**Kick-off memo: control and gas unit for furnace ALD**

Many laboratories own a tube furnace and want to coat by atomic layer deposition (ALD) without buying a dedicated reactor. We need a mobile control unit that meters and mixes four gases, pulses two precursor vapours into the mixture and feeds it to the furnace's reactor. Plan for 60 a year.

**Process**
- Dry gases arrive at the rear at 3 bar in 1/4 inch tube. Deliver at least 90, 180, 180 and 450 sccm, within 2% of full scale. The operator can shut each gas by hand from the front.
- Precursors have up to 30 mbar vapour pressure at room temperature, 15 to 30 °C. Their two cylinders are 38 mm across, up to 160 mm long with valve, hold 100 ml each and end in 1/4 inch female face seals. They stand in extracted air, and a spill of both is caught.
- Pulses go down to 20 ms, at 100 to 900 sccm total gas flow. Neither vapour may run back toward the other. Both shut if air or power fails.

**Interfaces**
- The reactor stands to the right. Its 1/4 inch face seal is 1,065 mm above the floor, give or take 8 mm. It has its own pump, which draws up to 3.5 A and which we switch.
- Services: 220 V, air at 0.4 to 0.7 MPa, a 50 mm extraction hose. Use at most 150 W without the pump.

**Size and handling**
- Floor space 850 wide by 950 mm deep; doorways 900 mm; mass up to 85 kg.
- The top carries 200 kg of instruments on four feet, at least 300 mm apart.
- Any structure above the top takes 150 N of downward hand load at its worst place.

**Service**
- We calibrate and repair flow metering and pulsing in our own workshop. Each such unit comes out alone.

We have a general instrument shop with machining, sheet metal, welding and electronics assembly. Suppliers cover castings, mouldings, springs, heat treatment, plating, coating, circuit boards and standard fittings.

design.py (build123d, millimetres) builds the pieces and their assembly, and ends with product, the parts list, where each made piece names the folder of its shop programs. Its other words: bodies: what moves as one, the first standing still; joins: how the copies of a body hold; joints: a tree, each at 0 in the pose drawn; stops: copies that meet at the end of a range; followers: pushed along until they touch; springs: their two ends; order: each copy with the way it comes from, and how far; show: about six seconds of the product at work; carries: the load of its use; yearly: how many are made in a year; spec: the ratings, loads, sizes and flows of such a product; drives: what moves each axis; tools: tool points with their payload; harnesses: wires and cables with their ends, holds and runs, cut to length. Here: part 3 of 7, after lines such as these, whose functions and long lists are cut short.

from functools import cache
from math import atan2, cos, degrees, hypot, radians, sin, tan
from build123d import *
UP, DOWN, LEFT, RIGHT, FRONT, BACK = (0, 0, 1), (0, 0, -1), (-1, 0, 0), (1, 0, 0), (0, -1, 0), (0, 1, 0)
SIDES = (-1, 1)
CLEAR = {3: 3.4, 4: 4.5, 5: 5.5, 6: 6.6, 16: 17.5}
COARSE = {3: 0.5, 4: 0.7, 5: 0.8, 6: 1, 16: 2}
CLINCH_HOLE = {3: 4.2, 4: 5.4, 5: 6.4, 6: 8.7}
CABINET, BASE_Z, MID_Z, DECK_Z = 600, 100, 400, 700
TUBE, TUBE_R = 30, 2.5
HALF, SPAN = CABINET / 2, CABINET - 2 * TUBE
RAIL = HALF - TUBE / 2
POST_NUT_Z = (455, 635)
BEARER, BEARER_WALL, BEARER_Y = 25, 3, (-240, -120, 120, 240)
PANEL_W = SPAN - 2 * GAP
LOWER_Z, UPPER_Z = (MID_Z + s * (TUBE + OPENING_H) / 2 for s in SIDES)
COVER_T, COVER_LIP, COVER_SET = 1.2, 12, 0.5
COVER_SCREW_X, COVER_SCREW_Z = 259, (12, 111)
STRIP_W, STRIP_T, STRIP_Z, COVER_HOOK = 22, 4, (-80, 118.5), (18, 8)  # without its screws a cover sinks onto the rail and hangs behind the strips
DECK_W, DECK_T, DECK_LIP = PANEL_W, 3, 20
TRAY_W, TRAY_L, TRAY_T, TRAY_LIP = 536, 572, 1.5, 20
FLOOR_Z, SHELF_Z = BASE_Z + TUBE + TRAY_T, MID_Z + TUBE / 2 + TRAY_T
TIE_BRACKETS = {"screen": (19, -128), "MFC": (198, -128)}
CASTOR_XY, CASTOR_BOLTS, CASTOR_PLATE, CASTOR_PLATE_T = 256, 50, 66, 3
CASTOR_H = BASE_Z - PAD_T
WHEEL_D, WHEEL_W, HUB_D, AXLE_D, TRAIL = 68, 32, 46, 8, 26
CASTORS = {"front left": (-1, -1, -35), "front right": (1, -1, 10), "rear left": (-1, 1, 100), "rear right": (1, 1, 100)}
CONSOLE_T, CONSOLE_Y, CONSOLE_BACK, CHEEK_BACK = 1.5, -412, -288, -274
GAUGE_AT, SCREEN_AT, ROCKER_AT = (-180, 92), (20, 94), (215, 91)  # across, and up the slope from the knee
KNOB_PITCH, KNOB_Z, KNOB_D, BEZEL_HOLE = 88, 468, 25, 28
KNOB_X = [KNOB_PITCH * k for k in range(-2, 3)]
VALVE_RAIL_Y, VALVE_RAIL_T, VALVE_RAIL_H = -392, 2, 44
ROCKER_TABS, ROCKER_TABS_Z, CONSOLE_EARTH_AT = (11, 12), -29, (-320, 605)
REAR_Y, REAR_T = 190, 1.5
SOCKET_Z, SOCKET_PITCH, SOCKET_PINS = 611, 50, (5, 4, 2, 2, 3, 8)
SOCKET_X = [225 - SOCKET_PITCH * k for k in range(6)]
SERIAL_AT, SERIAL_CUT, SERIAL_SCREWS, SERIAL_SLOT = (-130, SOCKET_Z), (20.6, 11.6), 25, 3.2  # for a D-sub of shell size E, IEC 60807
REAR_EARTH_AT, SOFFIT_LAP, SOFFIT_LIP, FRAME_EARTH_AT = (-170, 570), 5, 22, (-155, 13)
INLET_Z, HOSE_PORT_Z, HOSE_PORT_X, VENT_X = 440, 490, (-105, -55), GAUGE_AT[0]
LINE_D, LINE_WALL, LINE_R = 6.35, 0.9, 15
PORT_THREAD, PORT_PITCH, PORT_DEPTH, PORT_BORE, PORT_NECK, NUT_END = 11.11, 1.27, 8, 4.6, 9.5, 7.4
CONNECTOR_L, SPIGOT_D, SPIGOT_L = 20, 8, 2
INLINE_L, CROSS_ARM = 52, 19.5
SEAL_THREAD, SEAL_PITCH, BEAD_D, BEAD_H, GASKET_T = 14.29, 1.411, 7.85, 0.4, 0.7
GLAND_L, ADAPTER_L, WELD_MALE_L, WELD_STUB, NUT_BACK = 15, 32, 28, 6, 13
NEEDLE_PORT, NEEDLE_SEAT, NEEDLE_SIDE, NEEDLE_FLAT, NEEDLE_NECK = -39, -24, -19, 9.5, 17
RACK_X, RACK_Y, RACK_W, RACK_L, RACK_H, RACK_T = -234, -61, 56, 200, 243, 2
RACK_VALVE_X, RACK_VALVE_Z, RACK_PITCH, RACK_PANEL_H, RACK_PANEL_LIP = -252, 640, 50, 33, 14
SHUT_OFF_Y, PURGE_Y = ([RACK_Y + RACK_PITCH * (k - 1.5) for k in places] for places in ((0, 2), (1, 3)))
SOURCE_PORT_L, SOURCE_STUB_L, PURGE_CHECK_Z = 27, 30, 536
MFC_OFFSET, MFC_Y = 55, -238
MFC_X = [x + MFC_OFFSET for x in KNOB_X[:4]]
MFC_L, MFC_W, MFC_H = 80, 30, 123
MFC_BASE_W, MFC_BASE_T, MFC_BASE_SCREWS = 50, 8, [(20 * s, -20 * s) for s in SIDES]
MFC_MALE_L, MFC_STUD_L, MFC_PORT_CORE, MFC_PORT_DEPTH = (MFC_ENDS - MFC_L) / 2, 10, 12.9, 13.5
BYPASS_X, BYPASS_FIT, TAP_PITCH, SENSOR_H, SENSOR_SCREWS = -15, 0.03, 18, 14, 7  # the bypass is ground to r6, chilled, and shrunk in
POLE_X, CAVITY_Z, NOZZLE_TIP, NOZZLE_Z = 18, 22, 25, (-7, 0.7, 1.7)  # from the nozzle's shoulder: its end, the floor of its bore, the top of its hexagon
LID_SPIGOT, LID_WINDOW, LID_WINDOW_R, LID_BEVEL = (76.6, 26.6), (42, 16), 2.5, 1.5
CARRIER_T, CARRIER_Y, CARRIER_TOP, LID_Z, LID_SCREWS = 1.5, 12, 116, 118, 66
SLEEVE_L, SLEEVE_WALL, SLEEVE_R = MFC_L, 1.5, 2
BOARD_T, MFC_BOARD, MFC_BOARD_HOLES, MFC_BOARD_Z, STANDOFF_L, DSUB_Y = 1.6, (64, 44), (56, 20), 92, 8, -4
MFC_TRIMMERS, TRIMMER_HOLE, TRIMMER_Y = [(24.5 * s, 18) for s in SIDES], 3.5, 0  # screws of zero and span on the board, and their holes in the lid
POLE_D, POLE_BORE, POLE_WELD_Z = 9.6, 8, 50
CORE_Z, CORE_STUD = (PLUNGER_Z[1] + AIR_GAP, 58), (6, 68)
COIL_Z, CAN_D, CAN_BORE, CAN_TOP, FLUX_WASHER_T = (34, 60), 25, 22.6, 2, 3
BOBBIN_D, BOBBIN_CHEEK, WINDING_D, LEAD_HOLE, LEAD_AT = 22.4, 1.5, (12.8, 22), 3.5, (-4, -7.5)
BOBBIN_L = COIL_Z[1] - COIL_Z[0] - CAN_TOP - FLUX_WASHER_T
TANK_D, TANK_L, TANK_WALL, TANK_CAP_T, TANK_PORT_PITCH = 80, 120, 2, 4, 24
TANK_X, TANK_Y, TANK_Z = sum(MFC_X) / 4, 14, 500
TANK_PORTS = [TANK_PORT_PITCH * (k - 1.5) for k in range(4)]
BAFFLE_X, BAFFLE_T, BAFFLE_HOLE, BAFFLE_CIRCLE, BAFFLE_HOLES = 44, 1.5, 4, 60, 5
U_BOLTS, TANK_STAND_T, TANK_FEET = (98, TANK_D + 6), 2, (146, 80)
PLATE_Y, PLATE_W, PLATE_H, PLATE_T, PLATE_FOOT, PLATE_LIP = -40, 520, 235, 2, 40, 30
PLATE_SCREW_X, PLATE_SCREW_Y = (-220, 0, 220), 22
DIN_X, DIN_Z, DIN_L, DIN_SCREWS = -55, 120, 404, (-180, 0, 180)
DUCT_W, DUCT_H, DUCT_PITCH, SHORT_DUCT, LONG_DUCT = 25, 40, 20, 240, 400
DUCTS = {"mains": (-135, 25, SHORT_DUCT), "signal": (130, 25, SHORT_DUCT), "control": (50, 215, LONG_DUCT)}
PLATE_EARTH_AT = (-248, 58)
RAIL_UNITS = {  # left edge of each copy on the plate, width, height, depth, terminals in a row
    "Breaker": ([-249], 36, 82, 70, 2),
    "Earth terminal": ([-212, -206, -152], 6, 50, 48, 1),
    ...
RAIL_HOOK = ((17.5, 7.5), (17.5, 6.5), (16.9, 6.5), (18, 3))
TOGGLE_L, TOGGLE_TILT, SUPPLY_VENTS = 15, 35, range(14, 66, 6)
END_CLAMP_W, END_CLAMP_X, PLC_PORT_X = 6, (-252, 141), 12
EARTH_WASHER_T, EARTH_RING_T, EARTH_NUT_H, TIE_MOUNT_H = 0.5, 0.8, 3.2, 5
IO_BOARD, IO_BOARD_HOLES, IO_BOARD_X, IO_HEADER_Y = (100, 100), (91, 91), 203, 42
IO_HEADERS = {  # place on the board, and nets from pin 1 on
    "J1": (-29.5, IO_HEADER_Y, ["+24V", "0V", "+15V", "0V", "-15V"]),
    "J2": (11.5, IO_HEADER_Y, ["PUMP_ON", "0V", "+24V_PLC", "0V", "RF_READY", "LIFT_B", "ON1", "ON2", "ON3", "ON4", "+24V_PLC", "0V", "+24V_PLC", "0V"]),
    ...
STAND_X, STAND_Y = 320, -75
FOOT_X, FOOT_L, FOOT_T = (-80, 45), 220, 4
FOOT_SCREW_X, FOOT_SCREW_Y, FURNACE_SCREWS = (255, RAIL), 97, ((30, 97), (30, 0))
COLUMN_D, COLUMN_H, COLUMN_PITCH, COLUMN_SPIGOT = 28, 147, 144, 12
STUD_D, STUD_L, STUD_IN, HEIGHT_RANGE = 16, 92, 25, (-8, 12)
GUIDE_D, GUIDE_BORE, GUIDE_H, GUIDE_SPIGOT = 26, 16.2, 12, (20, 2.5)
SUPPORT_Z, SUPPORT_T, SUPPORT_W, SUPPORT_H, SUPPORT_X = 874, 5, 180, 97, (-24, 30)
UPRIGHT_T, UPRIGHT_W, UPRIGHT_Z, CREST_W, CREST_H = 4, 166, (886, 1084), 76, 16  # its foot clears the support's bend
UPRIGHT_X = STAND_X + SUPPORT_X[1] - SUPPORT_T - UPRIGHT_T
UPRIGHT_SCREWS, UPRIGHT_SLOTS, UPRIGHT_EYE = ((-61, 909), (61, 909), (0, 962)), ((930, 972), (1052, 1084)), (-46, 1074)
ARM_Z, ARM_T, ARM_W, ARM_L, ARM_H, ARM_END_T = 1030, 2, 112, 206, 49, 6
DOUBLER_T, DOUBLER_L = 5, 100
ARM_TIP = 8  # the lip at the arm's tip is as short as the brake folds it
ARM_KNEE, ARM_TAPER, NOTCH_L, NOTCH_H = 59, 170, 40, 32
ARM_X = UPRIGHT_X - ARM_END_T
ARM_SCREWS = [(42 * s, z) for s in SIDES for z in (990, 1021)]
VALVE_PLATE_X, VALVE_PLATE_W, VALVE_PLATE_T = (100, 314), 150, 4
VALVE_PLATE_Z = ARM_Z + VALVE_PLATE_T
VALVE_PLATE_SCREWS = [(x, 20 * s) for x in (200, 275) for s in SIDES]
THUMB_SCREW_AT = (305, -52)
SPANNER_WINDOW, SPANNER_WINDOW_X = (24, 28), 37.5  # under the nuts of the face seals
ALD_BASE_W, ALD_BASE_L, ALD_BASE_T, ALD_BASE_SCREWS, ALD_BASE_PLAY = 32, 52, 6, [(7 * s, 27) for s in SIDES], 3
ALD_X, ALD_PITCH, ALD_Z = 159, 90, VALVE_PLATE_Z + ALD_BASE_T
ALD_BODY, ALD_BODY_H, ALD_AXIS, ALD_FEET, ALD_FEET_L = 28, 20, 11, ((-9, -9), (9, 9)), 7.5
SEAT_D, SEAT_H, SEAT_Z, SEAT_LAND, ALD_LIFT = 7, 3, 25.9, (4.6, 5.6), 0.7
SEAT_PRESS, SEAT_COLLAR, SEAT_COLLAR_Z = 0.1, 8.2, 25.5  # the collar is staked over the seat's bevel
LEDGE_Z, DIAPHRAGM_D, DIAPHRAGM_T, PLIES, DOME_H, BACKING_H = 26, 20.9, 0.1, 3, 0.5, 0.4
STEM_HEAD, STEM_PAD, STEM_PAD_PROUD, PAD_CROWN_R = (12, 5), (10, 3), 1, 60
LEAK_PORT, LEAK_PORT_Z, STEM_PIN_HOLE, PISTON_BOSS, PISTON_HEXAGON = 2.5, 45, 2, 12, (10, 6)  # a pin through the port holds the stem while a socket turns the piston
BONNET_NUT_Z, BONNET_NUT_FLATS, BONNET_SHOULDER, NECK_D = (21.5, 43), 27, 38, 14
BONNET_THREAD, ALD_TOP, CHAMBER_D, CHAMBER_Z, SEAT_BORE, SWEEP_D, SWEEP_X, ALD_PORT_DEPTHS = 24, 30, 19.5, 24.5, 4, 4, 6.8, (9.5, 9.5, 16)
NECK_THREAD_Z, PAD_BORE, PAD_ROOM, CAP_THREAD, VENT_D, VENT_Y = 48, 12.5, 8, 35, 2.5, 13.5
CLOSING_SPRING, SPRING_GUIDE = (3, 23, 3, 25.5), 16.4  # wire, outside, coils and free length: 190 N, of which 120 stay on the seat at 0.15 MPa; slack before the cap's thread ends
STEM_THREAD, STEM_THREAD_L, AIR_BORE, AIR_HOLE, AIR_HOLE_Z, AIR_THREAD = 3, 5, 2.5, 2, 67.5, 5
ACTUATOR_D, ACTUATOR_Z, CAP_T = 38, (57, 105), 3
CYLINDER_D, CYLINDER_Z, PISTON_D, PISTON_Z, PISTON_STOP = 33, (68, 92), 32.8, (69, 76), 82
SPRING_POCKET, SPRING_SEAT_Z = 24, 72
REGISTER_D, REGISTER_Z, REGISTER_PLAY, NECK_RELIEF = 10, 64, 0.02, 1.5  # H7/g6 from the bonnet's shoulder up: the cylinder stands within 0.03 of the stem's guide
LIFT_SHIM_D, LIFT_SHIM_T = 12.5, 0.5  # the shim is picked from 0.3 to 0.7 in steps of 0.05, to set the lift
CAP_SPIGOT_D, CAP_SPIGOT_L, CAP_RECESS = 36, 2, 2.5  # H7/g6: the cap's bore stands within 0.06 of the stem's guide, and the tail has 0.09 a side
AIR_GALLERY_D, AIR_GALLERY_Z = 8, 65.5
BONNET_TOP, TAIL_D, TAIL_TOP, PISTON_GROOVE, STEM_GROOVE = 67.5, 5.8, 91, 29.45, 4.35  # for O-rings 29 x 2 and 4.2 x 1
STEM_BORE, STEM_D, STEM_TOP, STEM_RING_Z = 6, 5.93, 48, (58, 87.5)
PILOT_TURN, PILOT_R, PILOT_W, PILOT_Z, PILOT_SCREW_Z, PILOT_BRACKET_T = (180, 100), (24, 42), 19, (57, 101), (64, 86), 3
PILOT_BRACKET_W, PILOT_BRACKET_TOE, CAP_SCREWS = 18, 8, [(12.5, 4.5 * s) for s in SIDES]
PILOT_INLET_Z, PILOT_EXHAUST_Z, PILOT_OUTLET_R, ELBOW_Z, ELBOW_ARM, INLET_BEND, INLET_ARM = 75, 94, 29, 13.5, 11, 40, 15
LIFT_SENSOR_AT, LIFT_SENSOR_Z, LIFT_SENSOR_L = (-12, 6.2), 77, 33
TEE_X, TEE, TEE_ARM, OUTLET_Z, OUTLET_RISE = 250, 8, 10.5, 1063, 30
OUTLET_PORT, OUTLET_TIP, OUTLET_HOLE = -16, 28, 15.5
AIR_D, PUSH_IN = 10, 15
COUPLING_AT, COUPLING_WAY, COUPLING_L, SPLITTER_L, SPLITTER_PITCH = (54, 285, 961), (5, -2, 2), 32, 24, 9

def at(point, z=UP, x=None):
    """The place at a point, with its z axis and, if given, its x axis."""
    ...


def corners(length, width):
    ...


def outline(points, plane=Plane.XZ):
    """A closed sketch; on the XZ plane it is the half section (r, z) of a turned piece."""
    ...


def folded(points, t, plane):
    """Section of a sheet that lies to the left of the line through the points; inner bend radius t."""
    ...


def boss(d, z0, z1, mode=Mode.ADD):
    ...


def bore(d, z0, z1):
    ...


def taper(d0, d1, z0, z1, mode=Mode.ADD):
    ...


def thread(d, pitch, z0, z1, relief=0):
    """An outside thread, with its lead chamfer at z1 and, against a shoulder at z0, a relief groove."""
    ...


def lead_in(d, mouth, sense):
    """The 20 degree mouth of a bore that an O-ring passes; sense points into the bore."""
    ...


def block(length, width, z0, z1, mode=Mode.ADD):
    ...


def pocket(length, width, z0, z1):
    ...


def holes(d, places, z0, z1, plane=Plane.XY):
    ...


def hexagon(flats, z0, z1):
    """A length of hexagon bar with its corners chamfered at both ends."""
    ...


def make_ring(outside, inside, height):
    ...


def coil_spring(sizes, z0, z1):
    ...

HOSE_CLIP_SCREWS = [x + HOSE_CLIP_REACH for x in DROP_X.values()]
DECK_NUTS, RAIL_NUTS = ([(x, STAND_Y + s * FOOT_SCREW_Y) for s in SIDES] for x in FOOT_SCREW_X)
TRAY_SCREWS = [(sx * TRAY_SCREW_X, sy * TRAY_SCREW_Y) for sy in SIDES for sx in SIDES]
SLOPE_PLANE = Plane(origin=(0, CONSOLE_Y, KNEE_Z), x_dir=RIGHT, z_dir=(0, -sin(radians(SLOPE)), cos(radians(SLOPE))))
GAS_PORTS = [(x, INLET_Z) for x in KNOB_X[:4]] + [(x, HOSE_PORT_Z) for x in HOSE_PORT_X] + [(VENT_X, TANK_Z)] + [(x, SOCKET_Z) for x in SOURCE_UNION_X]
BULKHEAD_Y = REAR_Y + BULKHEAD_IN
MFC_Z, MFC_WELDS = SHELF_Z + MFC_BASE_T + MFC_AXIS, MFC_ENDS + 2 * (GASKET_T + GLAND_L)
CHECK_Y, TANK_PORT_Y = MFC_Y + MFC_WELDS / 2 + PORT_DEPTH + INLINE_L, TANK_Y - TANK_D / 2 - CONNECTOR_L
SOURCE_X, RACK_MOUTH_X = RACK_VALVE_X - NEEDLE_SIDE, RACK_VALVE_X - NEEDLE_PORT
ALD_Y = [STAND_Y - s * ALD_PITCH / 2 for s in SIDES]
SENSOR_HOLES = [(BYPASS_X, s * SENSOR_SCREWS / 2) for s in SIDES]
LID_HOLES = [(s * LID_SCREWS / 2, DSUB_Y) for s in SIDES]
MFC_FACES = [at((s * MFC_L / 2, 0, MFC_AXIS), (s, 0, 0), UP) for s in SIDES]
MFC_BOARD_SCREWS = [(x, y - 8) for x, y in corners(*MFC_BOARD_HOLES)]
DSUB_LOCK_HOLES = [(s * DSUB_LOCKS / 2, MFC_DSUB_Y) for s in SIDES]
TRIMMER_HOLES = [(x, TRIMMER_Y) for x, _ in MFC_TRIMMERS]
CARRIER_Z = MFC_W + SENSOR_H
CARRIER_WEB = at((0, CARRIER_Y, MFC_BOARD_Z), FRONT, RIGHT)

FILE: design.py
def make_bobbin():
    with BuildPart() as bobbin:
        boss(BOBBIN_D, 0, BOBBIN_CHEEK)
        boss(WINDING_D[0], 0, BOBBIN_L)
        boss(BOBBIN_D, BOBBIN_L - BOBBIN_CHEEK, BOBBIN_L)
        bore(POLE_D + 0.2, 0, BOBBIN_L)
        holes(LEAD_HOLE, [LEAD_AT], BOBBIN_L - BOBBIN_CHEEK, BOBBIN_L)
    return bobbin.part


def make_valve_coil():
    return make_ring(*reversed(WINDING_D), BOBBIN_L - 2 * BOBBIN_CHEEK)


def make_coil_can():
    """Clamped on the core's shoulder, it returns the flux to the washer round the plunger."""
    low, high = COIL_Z
    with BuildPart() as can:
        boss(CAN_D, low + 0.2, high)
        chamfer(can.edges().group_by(Axis.Z)[-1], 0.5)
        bore(CAN_BORE, low, high - CAN_TOP)
        bore(CLEAR[CORE_STUD[0]], low, high)
        holes(LEAD_HOLE, [LEAD_AT], low, high)
    return can.part


def make_board_carrier():
    """A web for the board, with a foot on the sensor and two tabs under the lid."""
    t, waist, shoulder = CARRIER_T, MFC_BOARD_Z - MFC_BOARD[1] / 2 - 2, CARRIER_TOP - 3 * CARRIER_T
    w, tab, left, right = LID_SCREWS / 2 + 5, LID_SCREWS / 2 - 5, BYPASS_X - 9, BYPASS_X + 9
    front = [(left, CARRIER_Z), (right, CARRIER_Z), (right, waist), (w, waist), (w, CARRIER_TOP), (tab, CARRIER_TOP),
             (tab, shoulder), (-tab, shoulder), (-tab, CARRIER_TOP), (-w, CARRIER_TOP), (-w, waist), (left, waist)]
    with BuildPart() as carrier:
        extrude(folded([(-9, CARRIER_Z), (CARRIER_Y, CARRIER_Z), (CARRIER_Y, CARRIER_TOP), (DSUB_Y - 5, CARRIER_TOP)], t, Plane.YZ), amount=w, both=True)
        extrude(outline(front), amount=MFC_W, both=True, mode=Mode.INTERSECT)
        holes(CLEAR[3], SENSOR_HOLES, CARRIER_Z, CARRIER_Z + t)
        holes(CLINCH_HOLE[3], LID_HOLES, CARRIER_TOP - t, CARRIER_TOP)
        holes(CLINCH_HOLE[3], MFC_BOARD_SCREWS, 0, t, Plane(CARRIER_WEB))
    return carrier.part


def bare_board(size, screws):
    with BuildPart() as board:
        block(*size, 0, BOARD_T)
        holes(3.2, screws, 0, BOARD_T)
    return board.part


def make_mfc_board():
    return bare_board(MFC_BOARD, MFC_BOARD_SCREWS + DSUB_LOCK_HOLES)


def make_mfc_sleeve():
    with BuildPart() as sleeve:
        with BuildSketch():
            RectangleRounded(SLEEVE_L, MFC_W, SLEEVE_R)
            RectangleRounded(SLEEVE_L - 2 * SLEEVE_WALL, MFC_W - 2 * SLEEVE_WALL, SLEEVE_R - SLEEVE_WALL, mode=Mode.SUBTRACT)
        extrude(amount=LID_Z - MFC_W)
    return sleeve.part


def make_mfc_lid():
    height, spigot = MFC_H - LID_Z, LID_Z - CARRIER_TOP
    with BuildPart() as lid:
        with BuildSketch():
            RectangleRounded(SLEEVE_L, MFC_W, SLEEVE_R)
        extrude(amount=height)
        chamfer(lid.edges().group_by(Axis.Z)[-1], LID_BEVEL)
        with BuildSketch():
            RectangleRounded(*LID_SPIGOT, SLEEVE_R)
        extrude(amount=-spigot)
        with BuildSketch(), Locations((0, DSUB_Y)):  # window for the 15-way D-sub
            RectangleRounded(*LID_WINDOW, LID_WINDOW_R)
        extrude(amount=height, both=True, mode=Mode.SUBTRACT)
        holes(TRIMMER_HOLE, TRIMMER_HOLES, -spigot, height)
        with Locations(*[(x, y, height) for x, y in LID_HOLES]):
            CounterSinkHole(CLEAR[3] / 2, 3.36, counter_sink_angle=90)
    return lid.part


# ---------------------------------------------------------------- mixing tank

def make_tank_shell():
    half = TANK_L / 2 - TANK_CAP_T
    with BuildPart() as shell:
        with Locations(Plane.YZ):
            boss(TANK_D, -half, half)
            bore(TANK_D - 2 * TANK_WALL, -half, half)
        holes(SPIGOT_D, [(x, 0) for x in TANK_PORTS], 0, TANK_D, Plane.XZ)
    return shell.part


def make_tank_cap():
    with BuildPart() as cap:
        boss(TANK_D, -TANK_CAP_T, 0)
        chamfer(cap.edges().group_by(Axis.Z)[-1], 1)
        boss(TANK_D - 2 * TANK_WALL - 0.3, -TANK_CAP_T - 2, -TANK_CAP_T)
        bore(SPIGOT_D, -SPIGOT_L, 0)
        bore(PORT_BORE, -TANK_CAP_T - 2, 0)
    return cap.part


def make_tank_baffle():
    """Open only on the side away from the inlets, so that the four streams cross the tank before they leave."""
    with BuildPart() as baffle:
        boss(TANK_D - 2 * TANK_WALL - 0.3, 0, BAFFLE_T)
        with PolarLocations(BAFFLE_CIRCLE / 2, BAFFLE_HOLES, -45, 90, endpoint=True):
            bore(BAFFLE_HOLE, 0, BAFFLE_T)
    return baffle.part


def make_tank_stand():
    t, top, leg, toe = TANK_STAND_T, TANK_Z - TANK_D / 2 - SHELF_Z, 61, TANK_FEET[0] / 2 + 9
    with BuildPart() as stand:
        extrude(folded([(-toe, 0), (-leg, 0), (-leg, top - t), (leg, top - t), (leg, 0), (toe, 0)], t, Plane.XZ), amount=54, both=True)
        holes(CLEAR[5], corners(*TANK_FEET), 0, t)
        holes(CLEAR[6], corners(*U_BOLTS), top - t, top)
    return stand.part


def make_u_bolt():
    r, leg = U_BOLTS[1] / 2, TANK_D / 2 + 11
    with BuildPart() as bolt:
        with BuildSketch(), Locations((0, r)):
            Circle(3)
        revolve(axis=Axis.X, revolution_arc=180)
        with Locations((0, r), (0, -r)):
            boss(6, -leg, 0)
    return bolt.part


# ---------------------------------------------------------------- electrical plate

def duct_screws(length):
    return [(s * (length / 2 - 30), 0) for s in SIDES]


RAIL_SCREWS = [(DIN_X + x, DIN_Z) for x in DIN_SCREWS] + [(x + offset, z) for x, z, length in DUCTS.values() for offset, _ in duct_screws(length)]
IO_BOARD_SCREWS = [*corners(*IO_BOARD_HOLES), (0, 0)]
IO_LOCK_HOLES = [(x, y + s * SERIAL_SCREWS / 2) for x, y, _ in (IO_HEADERS[f"J{k}"] for k in range(6, 10)) for s in SIDES]  # board locks of the four D-subs
IO_STANDOFFS = [(IO_BOARD_X + x, DIN_Z + z) for x, z in IO_BOARD_SCREWS]


def make_electrical_plate():
    with BuildPart() as plate:
        extrude(folded([(PLATE_LIP, PLATE_H), (0, PLATE_H), (0, 0), (PLATE_FOOT, 0)], PLATE_T, Plane.YZ), amount=PLATE_W / 2, both=True)
        holes(CLEAR[5], [(x, PLATE_SCREW_Y) for x in PLATE_SCREW_X], 0, PLATE_T)
        holes(CLINCH_HOLE[4], RAIL_SCREWS, -PLATE_T, 0, Plane.XZ)
        holes(4, [PLATE_EARTH_AT], -PLATE_T, 0, Plane.XZ)
        holes(CLINCH_HOLE[3], IO_STANDOFFS, -PLATE_T, 0, Plane.XZ)
    return plate.part


def make_interface_board():
    return bare_board(IO_BOARD, IO_BOARD_SCREWS + IO_LOCK_HOLES)


def make_din_rail():
    """Top hat rail, 35 x 7.5."""
    side = [(13.5, 0), (13.5, 6.5), (17.5, 6.5), (17.5, 7.5), (12.5, 7.5), (12.5, 1)]
    with BuildPart() as rail:
        extrude(both_sides(side), amount=DIN_L / 2, both=True)
        holes(CLEAR[4], [(x, 0) for x in DIN_SCREWS], 0, 1)
    return rail.part


def both_sides(side):
    """A section on the YZ plane from its right half."""
    return outline(side + [(-y, z) for y, z in reversed(side)], Plane.YZ)


def make_wire_duct(length):
    w, h = DUCT_W / 2, DUCT_H
    side = [(w, 0), (w, h - 5), (w - 1.6, h - 4), (w - 1.6, h - 2), (w - 1, h - 2), (w - 1, h - 1), (w - 2.6, h - 1), (w - 2.6, h - 4.5), (w - 1, h - 5.5), (w - 1, 1)]
    with BuildPart() as duct:
        extrude(both_sides(side), amount=length / 2, both=True)
        with GridLocations(DUCT_PITCH, 0, length // DUCT_PITCH - 1, 1):
            pocket(10, DUCT_W, 10, h)
        holes(CLEAR[4], duct_screws(length), 0, 1)
    return duct.part


def make_duct_lid(length):
    w, h = DUCT_W / 2, DUCT_H
    with BuildPart() as lid:
        extrude(both_sides([(w, h), (w, h - 4), (w - 0.8, h - 4), (w - 1.5, h - 2), (w - 1, h - 2), (w - 1, h - 1)]), amount=length / 2, both=True)
    return lid.part


def clamp_row(width, terminals):
    return [width * ((k + 0.5) / terminals - 0.5) for k in range(terminals)]


def make_rail_unit(width, height, depth, terminals):
    """A housing that hooks behind the lips of the rail, with a row of screw terminals above and below."""
    h, shoulder = height / 2, depth - 16
    side = [*RAIL_HOOK, (h, 3), (h, shoulder), (h - 14, shoulder), (h - 14, depth)]
    row = clamp_row(width, terminals)
    with BuildPart() as unit:
        extrude(both_sides(side), amount=width / 2, both=True)
        holes(4, [(x, s * (h - 6)) for x in row for s in SIDES], shoulder - 3, shoulder)
        with Locations(*[(x, s * h) for x in row for s in SIDES]):
            pocket(3.5, 16, shoulder - 10, shoulder - 6)
    return unit.part


def make_breaker():
    _, width, height, depth, terminals = RAIL_UNITS["Breaker"]
    with BuildPart() as breaker:
        add(make_rail_unit(width, height, depth, terminals))
        with Locations(Pos(0, 0, depth - 3) * Rot(-TOGGLE_TILT, 0, 0)):  # both toggles, and the bar that links them
            with Locations(*[(x, 0) for x in clamp_row(width, terminals)]):
                Cylinder(7, 10, rotation=(0, 90, 0))
                block(10, 4, 0, TOGGLE_L)
            block(width - 2, 5, TOGGLE_L - 4, TOGGLE_L)
    return breaker.part


def make_supply(name):
    _, width, height, depth, terminals = RAIL_UNITS[name]
    with BuildPart() as supply:
        add(make_rail_unit(width, height, depth, terminals))
        with Locations(*[(0, s * height / 2, z) for s in SIDES for z in SUPPLY_VENTS]):
            pocket(width - 10, 4, -1.25, 1.25)
        holes(4, [(0, height / 4)], depth - 2, depth)  # voltage trimmer
    return supply.part


def make_plc():
    _, width, height, depth, terminals = RAIL_UNITS["PLC"]
    with BuildPart() as plc:
        add(make_rail_unit(width, height, depth, terminals))
        with Locations((PLC_PORT_X, 0)):  # D-sub 9 for the screen
            block(31, 12.5, depth, depth + 2)
    return plc.part


def make_end_clamp():
    with BuildPart() as clamp:
        extrude(both_sides([*RAIL_HOOK, (24, 3), (24, 20), (14, 35)]), amount=END_CLAMP_W / 2, both=True)
    return clamp.part


# ---------------------------------------------------------------- valve stand

COLUMNS = [(0, s * COLUMN_PITCH / 2) for s in SIDES]
ALD_SCREWS = [(ALD_X + x, s * (ALD_PITCH / 2 - y)) for s in reversed(SIDES) for x, y in ALD_BASE_SCREWS]


def make_stand_foot():
    with BuildPart() as foot:
        with BuildSketch(), Locations((sum(FOOT_X) / 2, 0)):
            RectangleRounded(FOOT_X[1] - FOOT_X[0], FOOT_L, 3)
        extrude(amount=FOOT_T)
        holes(COLUMN_SPIGOT + 0.2, COLUMNS, 0, FOOT_T)
        holes(CLEAR[6], [(x - STAND_X, y - STAND_Y) for x, y in DECK_NUTS + RAIL_NUTS], 0, FOOT_T)
        holes(6, FURNACE_SCREWS, 0, FOOT_T)
    return foot.part


def make_stand_column():
    with BuildPart() as column:
        boss(COLUMN_D, 0, COLUMN_H)
        chamfer(column.edges().group_by(Axis.Z)[-1], 1.5)
        boss(COLUMN_SPIGOT, 1 - FOOT_T, 0)
        bore(STUD_D, COLUMN_H - STUD_IN, COLUMN_H)  # M16
        bore(STUD_D - COARSE[STUD_D], COLUMN_H - STUD_IN - 4 * COARSE[STUD_D], COLUMN_H)
    return column.part


def make_stud():
    with BuildPart() as stud:
        boss(STUD_D, -STUD_L, 0)
    return stud.part


def make_support():
    toe, heel = SUPPORT_X
    with BuildPart() as support:
        extrude(folded([(toe, 0), (heel, 0), (heel, SUPPORT_H)], SUPPORT_T, Plane.XZ), amount=SUPPORT_W / 2, both=True)
        holes(GUIDE_SPIGOT[0] + 0.5, COLUMNS, 0, SUPPORT_T)
        holes(CLINCH_HOLE[6], [(y, z - SUPPORT_Z) for y, z in UPRIGHT_SCREWS], 0, heel, Plane.YZ)
    return support.part


def make_guide_sleeve():
    """Welded into the support in line with its stud, it keeps the head level while the lock nuts are loose"""
    spigot_d, spigot_l = GUIDE_SPIGOT
    with BuildPart() as sleeve:
        boss(GUIDE_D, 0, GUIDE_H)
        boss(spigot_d, -spigot_l, 0)
        bore(GUIDE_BORE, -spigot_l, GUIDE_H)
    return sleeve.part


def make_gusset():
    toe, heel = SUPPORT_X
    with BuildPart() as gusset:
        with BuildSketch() as side:
            Polygon((toe, 0), (heel, 0), (heel, SUPPORT_H), (heel - SUPPORT_T, SUPPORT_H), (toe, SUPPORT_T), align=None)
            fillet(side.vertices().group_by(Axis.Y)[0].sort_by(Axis.X)[-1], 2 * SUPPORT_T)
        extrude(amount=SUPPORT_T)
    return gusset.part


def make_upright():
    """Built about the middle of its lower edge."""
    low, high = UPRIGHT_Z
    crest_r = (CREST_W**2 / 4 + CREST_H**2) / (2 * CREST_H)
    with BuildPart() as upright:
        with BuildSketch(), Locations((0, -low)):
            with Locations((0, (low + high) / 2)):
                RectangleRounded(UPRIGHT_W, high - low, 3)
            with Locations((0, high + CREST_H - crest_r)):
                Circle(crest_r)
            for z0, z1 in UPRIGHT_SLOTS:
                with Locations((0, (z0 + z1) / 2)):
                    SlotOverall(z1 - z0, CLEAR[6], rotation=90, mode=Mode.SUBTRACT)
            for d, places in ((CLEAR[6], [*UPRIGHT_SCREWS[:2], *ARM_SCREWS]), (10, [UPRIGHT_EYE]), (OUTLET_HOLE, [(ALD_Y[0] - STAND_Y, OUTLET_Z)])):
                with Locations(*places):
                    Circle(d / 2, mode=Mode.SUBTRACT)
        extrude(amount=UPRIGHT_T)
    return upright.part


def make_arm():
    """Channel with tapered sides, notched at its root; built about the top of that end."""
    w = ARM_W / 2
    side = [(0, -ARM_H), (0, -NOTCH_H), (-NOTCH_L, -NOTCH_H), (-NOTCH_L, 1), (-ARM_L, 1), (-ARM_L, -ARM_TIP), (-ARM_TAPER, -ARM_TIP), (-ARM_KNEE, -ARM_H)]
    with BuildPart() as arm:
        extrude(folded([(w, -ARM_H), (w, 0), (-w, 0), (-w, -ARM_H)], ARM_T, Plane.YZ), amount=ARM_L, dir=LEFT)
        extrude(outline(side), amount=ARM_W, both=True, mode=Mode.INTERSECT)
        holes(CLINCH_HOLE[5], [(x - ARM_X, y) for x, y in VALVE_PLATE_SCREWS + ALD_SCREWS], -ARM_T, 0)
    return arm.part


def make_arm_doubler():
    """Welded inside each side of the arm, it carries the moment past the notch"""
    heel = -ARM_H + (DOUBLER_L - ARM_KNEE) * (ARM_H - ARM_TIP) / (ARM_TAPER - ARM_KNEE)
    with BuildPart() as doubler:
        with BuildSketch() as side:
            Polygon((0, -ARM_H), (0, -NOTCH_H), (-NOTCH_L, -NOTCH_H), (-NOTCH_L, -ARM_TIP), (-DOUBLER_L, -ARM_TIP), (-DOUBLER_L, heel), (-ARM_KNEE, -ARM_H), align=None)
            fillet(side.vertices().sort_by_distance((-NOTCH_L, -NOTCH_H, 0))[0], DOUBLER_T)
        extrude(amount=DOUBLER_T)
    return doubler.part


def make_arm_end_plate():
    with BuildPart() as plate:
        with BuildSketch(), Locations((0, -ARM_H / 2)):
            RectangleRounded(ARM_W + 2, ARM_H, 1)
        extrude(amount=ARM_END_T)
        holes(6, [(y, z - ARM_Z) for y, z in ARM_SCREWS], 0, ARM_END_T)
    return plate.part


def make_valve_plate():
    """Built about the point midway between the valves."""
    with BuildPart() as plate:
        with BuildSketch():
            with Locations((sum(VALVE_PLATE_X) / 2 - ALD_X, 0)):
                RectangleRounded(VALVE_PLATE_X[1] - VALVE_PLATE_X[0], VALVE_PLATE_W, 4)
            with Locations(*corners(2 * SPANNER_WINDOW_X, ALD_PITCH)):
                RectangleRounded(*SPANNER_WINDOW, 3, mode=Mode.SUBTRACT)
        extrude(amount=VALVE_PLATE_T)
        with Locations((-ALD_X, 0)):
            holes(CLEAR[5], VALVE_PLATE_SCREWS + ALD_SCREWS, 0, VALVE_PLATE_T)
            holes(5, [THUMB_SCREW_AT], 0, VALVE_PLATE_T)
    return plate.part


def make_ald_base():
    """Screwed down from above, beside its valve; the slots let the valve follow its face seal"""
    with BuildPart() as base:
        with BuildSketch():
            with Locations((0, (ALD_BASE_L - ALD_BASE_W) / 2)):
                RectangleRounded(ALD_BASE_W, ALD_BASE_L, 3)
            with Locations(*ALD_BASE_SCREWS):
                SlotCenterToCenter(ALD_BASE_PLAY, CLEAR[5], mode=Mode.SUBTRACT)
        extrude(amount=ALD_BASE_T)
        with Locations(*ALD_FEET), Locations(Rot(180, 0, 0)):
            CounterSinkHole(CLEAR[4] / 2, 4.48, counter_sink_angle=90)
    return base.part


def make_thumb_screw():
    with BuildPart() as screw:
        boss(5, -8, 0)
        boss(10, 0, 8)
        boss(16, 8, 12)
    return screw.part


# ---------------------------------------------------------------- ALD valve

ALD_PORTS = [at(Vector(out) * (ALD_BODY / 2) + Vector(0, 0, ALD_AXIS), out, Vector(UP).cross(Vector(out))) for out in (LEFT, RIGHT, FRONT)]
RIM_Z, SEAT_BEVEL_Z = LEDGE_Z + PLIES * DIAPHRAGM_T, SEAT_Z - (SEAT_D - SEAT_LAND[1]) / 2

PAD_Z = round(SEAT_Z + PLIES * DIAPHRAGM_T - SEAT_LAND[0] ** 2 / (8 * PAD_CROWN_R), 2)  # the pad's crown dips into the seat
CAP_SPIGOT_Z = ACTUATOR_Z[1] - CAP_T - CAP_SPIGOT_L


def make_ald_body(staked=True):
    """The carrier sweeps the ring chamber from left to right; the precursor waits under the seat."""
    with BuildPart() as body:
        block(ALD_BODY, ALD_BODY, 0, ALD_BODY_H)
        thread(BONNET_THREAD, 1, ALD_BODY_H, ALD_TOP, relief=BONNET_NUT_Z[0] - ALD_BODY_H)
        bore(DIAPHRAGM_D + 0.1, LEDGE_Z, ALD_TOP)
        bore(CHAMBER_D, CHAMBER_Z, LEDGE_Z)
        boss(SEAT_COLLAR, CHAMBER_Z, SEAT_COLLAR_Z)
        bore(SEAT_D, SEAT_Z - SEAT_H, SEAT_BEVEL_Z if staked else SEAT_Z)
        if staked:
            taper(SEAT_D, SEAT_LAND[1], SEAT_BEVEL_Z, SEAT_Z, Mode.SUBTRACT)
        bore(SEAT_BORE, ALD_AXIS, SEAT_Z)
        holes(SWEEP_D, [(SWEEP_X * s, 0) for s in SIDES], ALD_AXIS, SEAT_Z)
        for port, depth in zip(ALD_PORTS, ALD_PORT_DEPTHS):
            with Locations(port):
                boss(LINE_D, 0, WELD_STUB)  # 1/4 inch butt weld end
                bore(PORT_BORE, -depth, WELD_STUB)
        holes(4, ALD_FEET, 0, ALD_FEET_L)
    return body.part


def make_valve_seat():
    r, inner, (land_in, land_out) = (SEAT_D + SEAT_PRESS) / 2, SEAT_BORE / 2, (d / 2 for d in SEAT_LAND)
    with BuildPart() as seat:
        revolve(outline([(inner, 0), (r - 0.3, 0), (r, 0.3), (r, SEAT_H + land_out - r), (land_out, SEAT_H), (land_in, SEAT_H), (inner, SEAT_H + inner - land_in)]))
    return seat.part


def above_dome(d, top):
    """What lies above the diaphragm's underside: a spherical dome in a flat rim."""
    with BuildPart() as form:
        with BuildSketch(Plane.XZ):
            with BuildLine():
                TangentArc((0, DOME_H), (CHAMBER_D / 2, 0), tangent=(1, 0))
                Polyline((CHAMBER_D / 2, 0), (d / 2, 0), (d / 2, top), (0, top), (0, DOME_H))
            make_face()
        revolve()
    return form.part


def make_diaphragm():
    """One ply in its free form: the bonnet clamps the rims, and the crowns are drawn into the pad that presses them on the seat.
    Shut, each ply bears 490 MPa, and the pack pushes back with 14 N more than the air's weight on it, so that it opens under vacuum."""
    form = above_dome(DIAPHRAGM_D, 2)
    with BuildPart() as diaphragm:
        add(form)
        with Locations((0, 0, DIAPHRAGM_T)):
            add(form, mode=Mode.SUBTRACT)
    return diaphragm.part


def make_bonnet():
    """Its cone backs the diaphragm against line pressure; the room above that breathes through the leak test port."""
    with BuildPart() as bonnet:
        boss(DIAPHRAGM_D, RIM_Z, BONNET_SHOULDER)
        thread(NECK_D, 1, BONNET_SHOULDER, REGISTER_Z)
        boss(REGISTER_D - REGISTER_PLAY, REGISTER_Z, BONNET_TOP)
        chamfer(bonnet.edges().group_by(Axis.Z)[-1], 0.3)
        taper(CHAMBER_D, PAD_BORE, RIM_Z, RIM_Z + BACKING_H, Mode.SUBTRACT)
        bore(PAD_BORE, RIM_Z, RIM_Z + PAD_ROOM)
        bore(STEM_BORE, RIM_Z, BONNET_TOP)
        bore(AIR_GALLERY_D, AIR_GALLERY_Z, BONNET_TOP)
        lead_in(STEM_BORE, AIR_GALLERY_Z, -1)
        holes(LEAK_PORT, [(0, LEAK_PORT_Z)], -NECK_D, 0, Plane.XZ)
    return bonnet.part


def make_bonnet_nut():
    low, high = BONNET_NUT_Z
    with BuildPart() as nut:
        add(hexagon(BONNET_NUT_FLATS, low, high - 6))
        revolve(outline([(0, high - 6), (13, high - 6), (13, high - 3), (10, high), (0, high)]))
        bore(BONNET_THREAD, low, ALD_TOP)  # M24 x 1
        bore(BONNET_THREAD + 0.3, ALD_TOP, ALD_TOP + 2)
        bore(DIAPHRAGM_D + 0.6, low, BONNET_SHOULDER)
        bore(NECK_D + 0.2, low, high)
    return nut.part


def make_valve_stem():
    (head_d, head_h), (pad_d, pad_h), foot = STEM_HEAD, STEM_PAD, PAD_Z + STEM_PAD_PROUD
    with BuildPart() as stem:
        boss(head_d, foot, foot + head_h)
        boss(STEM_D, foot, STEM_TOP)
        bore(pad_d, foot, PAD_Z + pad_h)
        thread(STEM_THREAD, COARSE[STEM_THREAD], STEM_TOP, STEM_TOP + STEM_THREAD_L, relief=1.2)
        holes(STEM_PIN_HOLE, [(0, LEAK_PORT_Z)], -STEM_D, STEM_D, Plane.XZ)
    return stem.part


def make_stem_pad():
    d, height = STEM_PAD
    with BuildPart() as pad:
        boss(d + 0.06, -1, height)
        chamfer(pad.edges().group_by(Axis.Z)[-1], 0.3)
        with Locations((0, 0, PAD_CROWN_R)):
            Sphere(PAD_CROWN_R, mode=Mode.INTERSECT)
    return pad.part


def make_piston():
    """The bonnet alone guides it; disc and tail touch their bores by their O-rings only. Air comes down the hollow tail and out under the disc."""
    (low, high), (flats, flats_h) = PISTON_Z, PISTON_HEXAGON
    with BuildPart() as piston:
        boss(STEM_D, STEM_TOP, high)
        boss(TAIL_D, high, TAIL_TOP)
        chamfer([piston.edges().sort_by(Axis.Z)[end] for end in (0, -1)], 0.4)
        boss(PISTON_D, low, high)
        with Locations((0, 0, SPRING_SEAT_Z)):
            add(make_ring(SPRING_POCKET, PISTON_BOSS, high - SPRING_SEAT_Z), mode=Mode.SUBTRACT)
        with BuildSketch(Plane.XY.offset(PISTON_STOP)):
            RegularPolygon(flats / 2, 6, major_radius=False)
        extrude(amount=-flats_h)
        with Locations((0, 0, (low + high) / 2 - 1.35)):
            add(make_ring(CYLINDER_D, PISTON_GROOVE, 2.7), mode=Mode.SUBTRACT)
        with Locations(*[(0, 0, z - 0.7) for z in STEM_RING_Z]):
            add(make_ring(STEM_BORE, STEM_GROOVE, 1.4), mode=Mode.SUBTRACT)
        bore(STEM_THREAD, STEM_TOP, STEM_TOP + STEM_THREAD_L + 1)
        bore(AIR_BORE, AIR_HOLE_Z - 0.5, CYLINDER_Z[1])
        holes(AIR_HOLE, [(0, AIR_HOLE_Z)], -STEM_D, STEM_D, Plane.XZ)
    return piston.part


def make_closing_spring():
    return coil_spring(CLOSING_SPRING, SPRING_SEAT_Z, CYLINDER_Z[1])


def make_actuator_housing():
    """Its two registers centre it on the bonnet and the cap in it, and its two seats square them; the threads only clamp."""
    low, seat, high = ACTUATOR_Z[0], REGISTER_Z + LIFT_SHIM_T, ACTUATOR_Z[1] - CAP_T
    with BuildPart() as housing:
        boss(ACTUATOR_D, low, high)
        chamfer(housing.edges().group_by(Axis.Z)[0], 1)
        bore(NECK_D, low, seat)  # M14 x 1
        bore(NECK_D + 0.3, seat - NECK_RELIEF, seat)
        bore(REGISTER_D, seat, high)
        bore(CYLINDER_D, CYLINDER_Z[0], high)
        taper(CAP_THREAD - 1, CYLINDER_D, CYLINDER_Z[1] - 2, CYLINDER_Z[1] - 3.5, Mode.SUBTRACT)
        bore(CAP_THREAD + 0.3, CYLINDER_Z[1] - 2, CYLINDER_Z[1])
        bore(CAP_THREAD, CYLINDER_Z[1], high)  # M35 x 1
        bore(CAP_SPIGOT_D, high - CAP_RECESS, high)
    return housing.part


def make_actuator_cap():
    top, ceiling = ACTUATOR_Z[1], CYLINDER_Z[1]
    with BuildPart() as cap:
        boss(ACTUATOR_D, top - CAP_T, top)
        chamfer(cap.edges().group_by(Axis.Z)[-1], 1)
        boss(CAP_SPIGOT_D - REGISTER_PLAY, CAP_SPIGOT_Z, top - CAP_T)
        thread(CAP_THREAD, 1, CAP_SPIGOT_Z, ceiling, relief=1.5)
        boss(SPRING_GUIDE, PISTON_STOP + ALD_LIFT, ceiling)
        bore(STEM_BORE, PISTON_STOP, ceiling + 1)
        lead_in(STEM_BORE, PISTON_STOP + ALD_LIFT, 1)
        bore(AIR_THREAD, ceiling, top)  # M5 air port
        holes(VENT_D, [(0, VENT_Y * s) for s in SIDES], ceiling, top)  # vents, which also take the pin spanner
        holes(3, [LIFT_SENSOR_AT, *CAP_SCREWS], ceiling, top)
    return cap.part


def make_pilot_bracket():
    t = PILOT_BRACKET_T
    with BuildPart() as bracket:
        extrude(folded([(PILOT_R[0], PILOT_Z[0] + 2 - ACTUATOR_Z[1]), (PILOT_R[0], t), (PILOT_BRACKET_TOE, t)], t, Plane.XZ), amount=PILOT_BRACKET_W / 2, both=True)
        holes(CLEAR[3], CAP_SCREWS, 0, t)
        holes(3, [(0, z - ACTUATOR_Z[1]) for z in PILOT_SCREW_Z], 0, PILOT_R[0], Plane.YZ)
    return bracket.part


PILOT_INLETS = [at((PILOT_R[1], 0, PILOT_INLET_Z), RIGHT, DOWN), at((sum(PILOT_R) / 2, PILOT_W / 2, PILOT_INLET_Z), BACK, DOWN)]


def make_pilot_valve():
    with BuildPart() as pilot:
        with BuildSketch(Plane.XY.offset(PILOT_Z[0])), Locations((sum(PILOT_R) / 2, 0)):
            RectangleRounded(PILOT_R[1] - PILOT_R[0], PILOT_W, 2)
        extrude(amount=PILOT_Z[1] - PILOT_Z[0])
        holes(CLEAR[3], [(0, z) for z in PILOT_SCREW_Z], *PILOT_R, Plane.YZ)
        holes(2.5, [(PILOT_OUTLET_R, 0)], PILOT_Z[1] - 8, PILOT_Z[1])
        with Locations(*PILOT_INLETS):
            bore(5, -6, 0)
            bore(2.5, -10.5, 0)
        holes(2.5, [(sum(PILOT_R) / 2, PILOT_EXHAUST_Z)], 4, PILOT_W, Plane.XZ)  # exhaust
    return pilot.part


def make_banjo_elbow():
    with BuildPart() as elbow:
        boss(12, 3, 21)
        fillet(elbow.edges().group_by(Axis.Z)[-1], 3)
        add(hexagon(13, 0, 4))
        boss(5, -4, 0)
        with Locations(at((0, 0, ELBOW_Z), RIGHT)):
            boss(9, 0, ELBOW_ARM)
            bore(2.5, 0, ELBOW_ARM)
        bore(2.8, -4, ELBOW_Z + 2)
    return elbow.part


INLET_KNEE = Pos(0, 0, 8) * Rot(0, INLET_BEND, 0)


def make_inlet_elbow():
    with BuildPart() as elbow:
        boss(5, -4, 0)
        add(hexagon(8, 0, 3))
        boss(7, 3, 8)
        with Locations(INLET_KNEE):
            Sphere(4.6)
            boss(8, 0, INLET_ARM)
            bore(2.5, -1, INLET_ARM)
        bore(2.8, -4, 9)
    return elbow.part


def make_air_coupling():
    with BuildPart() as coupling:
        revolve(outline([(3, 0), (6.5, 0), (6.5, 8), (5.5, 8), (5.5, 9), (7.5, 10), (7.5, 22), (3, 22)]))
        add(hexagon(14, 22, COUPLING_L))
        bore(6, 0, COUPLING_L)
        bore(AIR_D, 0, PUSH_IN)
        bore(9.73, COUPLING_L - 7, COUPLING_L)  # G 1/8
    return coupling.part


def make_air_splitter():
    with BuildPart() as splitter:
        boss(9.73, -6, 0)
        add(hexagon(11, 0, 4))
        boss(9, 4, 10)
        with BuildSketch(Plane.XY.offset(10)):
            SlotCenterToCenter(SPLITTER_PITCH, 9.4)
        extrude(amount=SPLITTER_L - 13)
        with Locations(*[(s * SPLITTER_PITCH / 2, 0) for s in SIDES]):
            boss(7.5, 10, SPLITTER_L)
            bore(2.5, 12, SPLITTER_L)
        pocket(SPLITTER_PITCH, 2, 12, 15)
        bore(4, -6, 14)
    return splitter.part


# ---------------------------------------------------------------- places

def within(parents, *children):
    return [parent * child for parent in parents for child in children]


def rear(x, z):
    return at((x, REAR_Y, z), BACK, LEFT)


def rail_at(turn, z):
    return Rot(0, 0, turn) * Pos(0, -RAIL, z)


def on_level(places, z, facing=UP):
    return [at((x, y, z), facing, RIGHT) for x, y in places]


FLIP = Rot(180, 0, 0)
COVERS = [Rot(0, 0, turn) * at((0, COVER_SET - HALF, z), FRONT, RIGHT)
          for turn, z in ((0, LOWER_Z), (90, LOWER_Z), (90, UPPER_Z), (270, LOWER_Z), (270, UPPER_Z), (180, LOWER_Z))]
POSTS = [at((sx * RAIL, sy * RAIL, MID_Z), (-sx, 0, 0), UP) for sy in SIDES for sx in SIDES]
POST_NUTS = within(POSTS, *[Pos(z - MID_Z, 0, TUBE / 2) for z in POST_NUT_Z])
CASTOR_SEATS = [Pos(sx * CASTOR_XY, sy * CASTOR_XY, 0) for sx, sy, _ in CASTORS.values()]
FORKS = [seat * Rot(0, 0, heading) for seat, (_, _, heading) in zip(CASTOR_SEATS, CASTORS.values())]
WHEELS = within(FORKS, at((TRAIL, 0, WHEEL_D / 2), BACK, RIGHT))
SCREEN_SEAT, ROCKER_SEAT = (Location(SLOPE_PLANE) * Pos(*p) for p in (SCREEN_AT, ROCKER_AT))
SOCKETS = [rear(x, SOCKET_Z) for x in SOCKET_X]
BULKHEADS = [rear(*p) for p in GAS_PORTS]
USER_PORTS = (1, 2, 3, 4, 7)  # bulkhead unions of the gas inlets and the vent
SHUT_OFFS, PURGE_VALVES = ([at((RACK_VALVE_X, y, RACK_VALVE_Z), LEFT, DOWN) for y in places] for places in (SHUT_OFF_Y, PURGE_Y))
NEEDLES = [at((x, VALVE_RAIL_Y, KNOB_Z), FRONT, RIGHT) for x in KNOB_X] + PURGE_VALVES + SHUT_OFFS
SIDE_PORTS = within(NEEDLES, at((NEEDLE_FLAT, 0, NEEDLE_SIDE), RIGHT, UP))
SOURCE_CAPS = within(SIDE_PORTS[-2:], Pos(0, 0, SOURCE_PORT_L + GASKET_T) * FLIP)
RACK = Pos(RACK_X, RACK_Y, SHELF_Z)
MFCS = [Pos(x, MFC_Y, SHELF_Z + MFC_BASE_T) * Rot(0, 0, 90) for x in MFC_X]
POLES = within(MFCS, Pos(POLE_X, 0, 0))
MFC_PORTS = within(MFCS, *MFC_FACES)
MFC_GLANDS = within(MFC_PORTS, Pos(0, 0, MFC_MALE_L + GASKET_T) * FLIP)
FILTERS = [at((x, BULKHEAD_Y, INLET_Z), FRONT, RIGHT) for x in KNOB_X[:4]]
RELIEF = at((VENT_X, TANK_Y + CROSS_ARM, TANK_Z), BACK, RIGHT)
CHECKS = [at((x, CHECK_Y - INLINE_L, MFC_Z), BACK, RIGHT) for x in MFC_X] + [Pos(SOURCE_X, y, PURGE_CHECK_Z) for y in PURGE_Y] + [RELIEF]  # after each MFC, and before each purge valve
TANK = Pos(TANK_X, TANK_Y, TANK_Z)
TANK_ENDS = [TANK * at((s * TANK_L / 2, 0, 0), (s, 0, 0), UP) for s in SIDES]
PLATE = at((0, PLATE_Y, FLOOR_Z), FRONT, RIGHT)
DIN = PLATE * Pos(DIN_X, DIN_Z)
EARTHS = {  # sheet: its stud, its thickness, and the rings on the stud, each under a nut of its own
    "Electrical plate-1": (PLATE * Pos(*PLATE_EARTH_AT, -PLATE_T), PLATE_T, 1),
    "Rear panel-1": (rear(*REAR_EARTH_AT) * FLIP, REAR_T, 3),
    "Soffit-1": (at((FRAME_EARTH_AT[0], REAR_Y - SOFFIT_LAP + REAR_T, DECK_Z - TUBE + FRAME_EARTH_AT[1]), FRONT, RIGHT), REAR_T, 1),
    "Earthed cheek-1": (at((PANEL_W / 2, *CONSOLE_EARTH_AT), LEFT, UP), CONSOLE_T, 1),
}
RING_SEATS = [(k, stud * Pos(0, 0, t + EARTH_WASHER_T + tier * (EARTH_RING_T + EARTH_NUT_H))) for k, (stud, t, rings) in enumerate(EARTHS.values(), 1) for tier in range(rings)]
UNDER_SHELF, PLATE_TOP, PLATE_TIE_Y, REAR_INSIDE = SHELF_Z - TRAY_T, FLOOR_Z + PLATE_H, PLATE_Y + 17, REAR_Y - REAR_T
TIE_MOUNTS = {  # what each sticks to, and its place with x along the cable
    "inlet": ("Rear panel-1", at((-220, REAR_INSIDE, 465), FRONT, DOWN)),
    "inlet shelf": ("Gas shelf-1", at((-220, 80, UNDER_SHELF), DOWN, FRONT)),
    "inlet plate": ("Electrical plate-1", at((-220, PLATE_TIE_Y, PLATE_TOP), UP, FRONT)),
    "rocker": ("Earthed cheek-1", at((PANEL_W / 2 - CONSOLE_T, -290, 520), LEFT, (0, 1, -1))),
    **{f"rocker {k}": ("Shelf rail-1", at((x, -SPAN / 2, MID_Z), BACK, LEFT)) for k, x in enumerate((130, 0, -130), 1)},
    "rocker shelf": ("Gas shelf-1", at((-188, -160, UNDER_SHELF), DOWN, BACK)),
    "pump": ("Rear panel-1", at((227, REAR_INSIDE, 465), FRONT, DOWN)),
    **{f"pump {k}": ("Gas shelf-1", at((x, 172, UNDER_SHELF), DOWN, LEFT)) for k, x in enumerate((135, 12, -110), 1)},
    "pump shelf": ("Gas shelf-1", at((-157, 80, UNDER_SHELF), DOWN, FRONT)),
    "pump plate": ("Electrical plate-1", at((-157, PLATE_TIE_Y, PLATE_TOP), UP, FRONT)),
    "serial": ("Rear panel-1", at((-50, REAR_INSIDE, 545), FRONT, RIGHT)),
    "valves": ("Rear panel-1", at((55, REAR_INSIDE, 545), FRONT, RIGHT)),
    "sockets": ("Rear panel-1", at((160, REAR_INSIDE, 550), FRONT, (-2, 0, -1))),
    "rear": ("Rear panel-1", at((110, REAR_INSIDE, 490), FRONT, DOWN)),
    "rear shelf": ("Gas shelf-1", at((110, 70, UNDER_SHELF), DOWN, FRONT)),
    "rear plate": ("Electrical plate-1", at((124, PLATE_TIE_Y, PLATE_TOP), UP, FRONT)),
    **{f"MFC {k}": ("Deck bearer-1", at((x + 64, BEARER_Y[0] + BEARER / 2, DECK_Z - 16), BACK, RIGHT)) for k, x in enumerate(MFC_X[:3], 1)},
    "MFC turn": ("Deck bearer-1", at((160, BEARER_Y[0] + BEARER / 2, DECK_Z - 16), BACK, RIGHT)),
    "pilot": ("Valve plate-1", at((188, STAND_Y, VALVE_PLATE_Z), UP, LEFT)),
}
HOSE_CLIPS = [at((x, HALF, DECK_Z - TUBE / 2), BACK, UP) for x in HOSE_CLIP_SCREWS]
BRACKETS = {  # one stands beside each front grommet; the third hangs from the second's screws, over the interface board
    **{f"{name} bracket": at((*xy, SHELF_Z), UP, RIGHT) for name, xy in TIE_BRACKETS.items()},
    "board bracket": at((*TIE_BRACKETS["MFC"], UNDER_SHELF), DOWN, RIGHT),
}
STAND = Pos(STAND_X, STAND_Y, 0)
ALDS = [Pos(ALD_X, y, ALD_Z) * Rot(0, 0, turn) for y, turn in zip(ALD_Y, (180, 0))]
PILOTS = [Pos(ALD_X, y, ALD_Z) * Rot(0, 0, turn) for y, turn in zip(ALD_Y, PILOT_TURN)]
GLANDS = within(within(ALDS, *ALD_PORTS), Pos(0, 0, WELD_STUB + GLAND_L))
MALES = within(GLANDS, Pos(0, 0, GASKET_T) * FLIP)
OUTFLOW, INFLOW = (0, 4), (2, 5, 3, 1)  # glands toward the manifold; glands of sources A and B and carriers B and A
OUTLET = at((UPRIGHT_X, ALD_Y[0], OUTLET_Z), RIGHT, UP)
COUPLING = at(COUPLING_AT, COUPLING_WAY, Vector(COUPLING_WAY).cross(Vector(UP)).cross(Vector(COUPLING_WAY)))
SPLITTER = COUPLING * Pos(0, 0, COUPLING_L)
NUT_H = 14.8

PLACES = {
    "Floor rail": [rail_at(turn, BASE_Z + TUBE / 2) for turn in (0, 180)],
    "Ring rail": [rail_at(turn, BASE_Z + TUBE / 2) for turn in (90, 270)] + [rail_at(turn, DECK_Z - TUBE / 2) for turn in (0, 270)],
    "Hose rail": [rail_at(180, DECK_Z - TUBE / 2)],
    "Stand rail": [rail_at(90, DECK_Z - TUBE / 2)],
    "Corner post": POSTS,
    "Shelf rail": [rail_at(turn, MID_Z) for turn in (0, 180)],
    "Side rail": [rail_at(turn, MID_Z) for turn in (90, 270)],
    "Deck bearer": [Pos(0, y, DECK_Z - DECK_T) for y in BEARER_Y],
    "Deck beam": [Pos(0, 0, DECK_Z - DECK_T - TUBE / 2)],
    "Cover strip": within(COVERS, *[Pos(s * COVER_SCREW_X, 0, -COVER_T - STRIP_T) for s in SIDES]),
    "Castor pad": within(CASTOR_SEATS, Pos(0, 0, CASTOR_H)),
    "Soffit": [Pos(0, SPAN / 2, DECK_Z - TUBE)],
    "Post rivet nut": POST_NUTS,
    "Tray rivet nut": on_level(TRAY_SCREWS, FLOOR_Z - TRAY_T) + on_level(TRAY_SCREWS, SHELF_Z - TRAY_T),
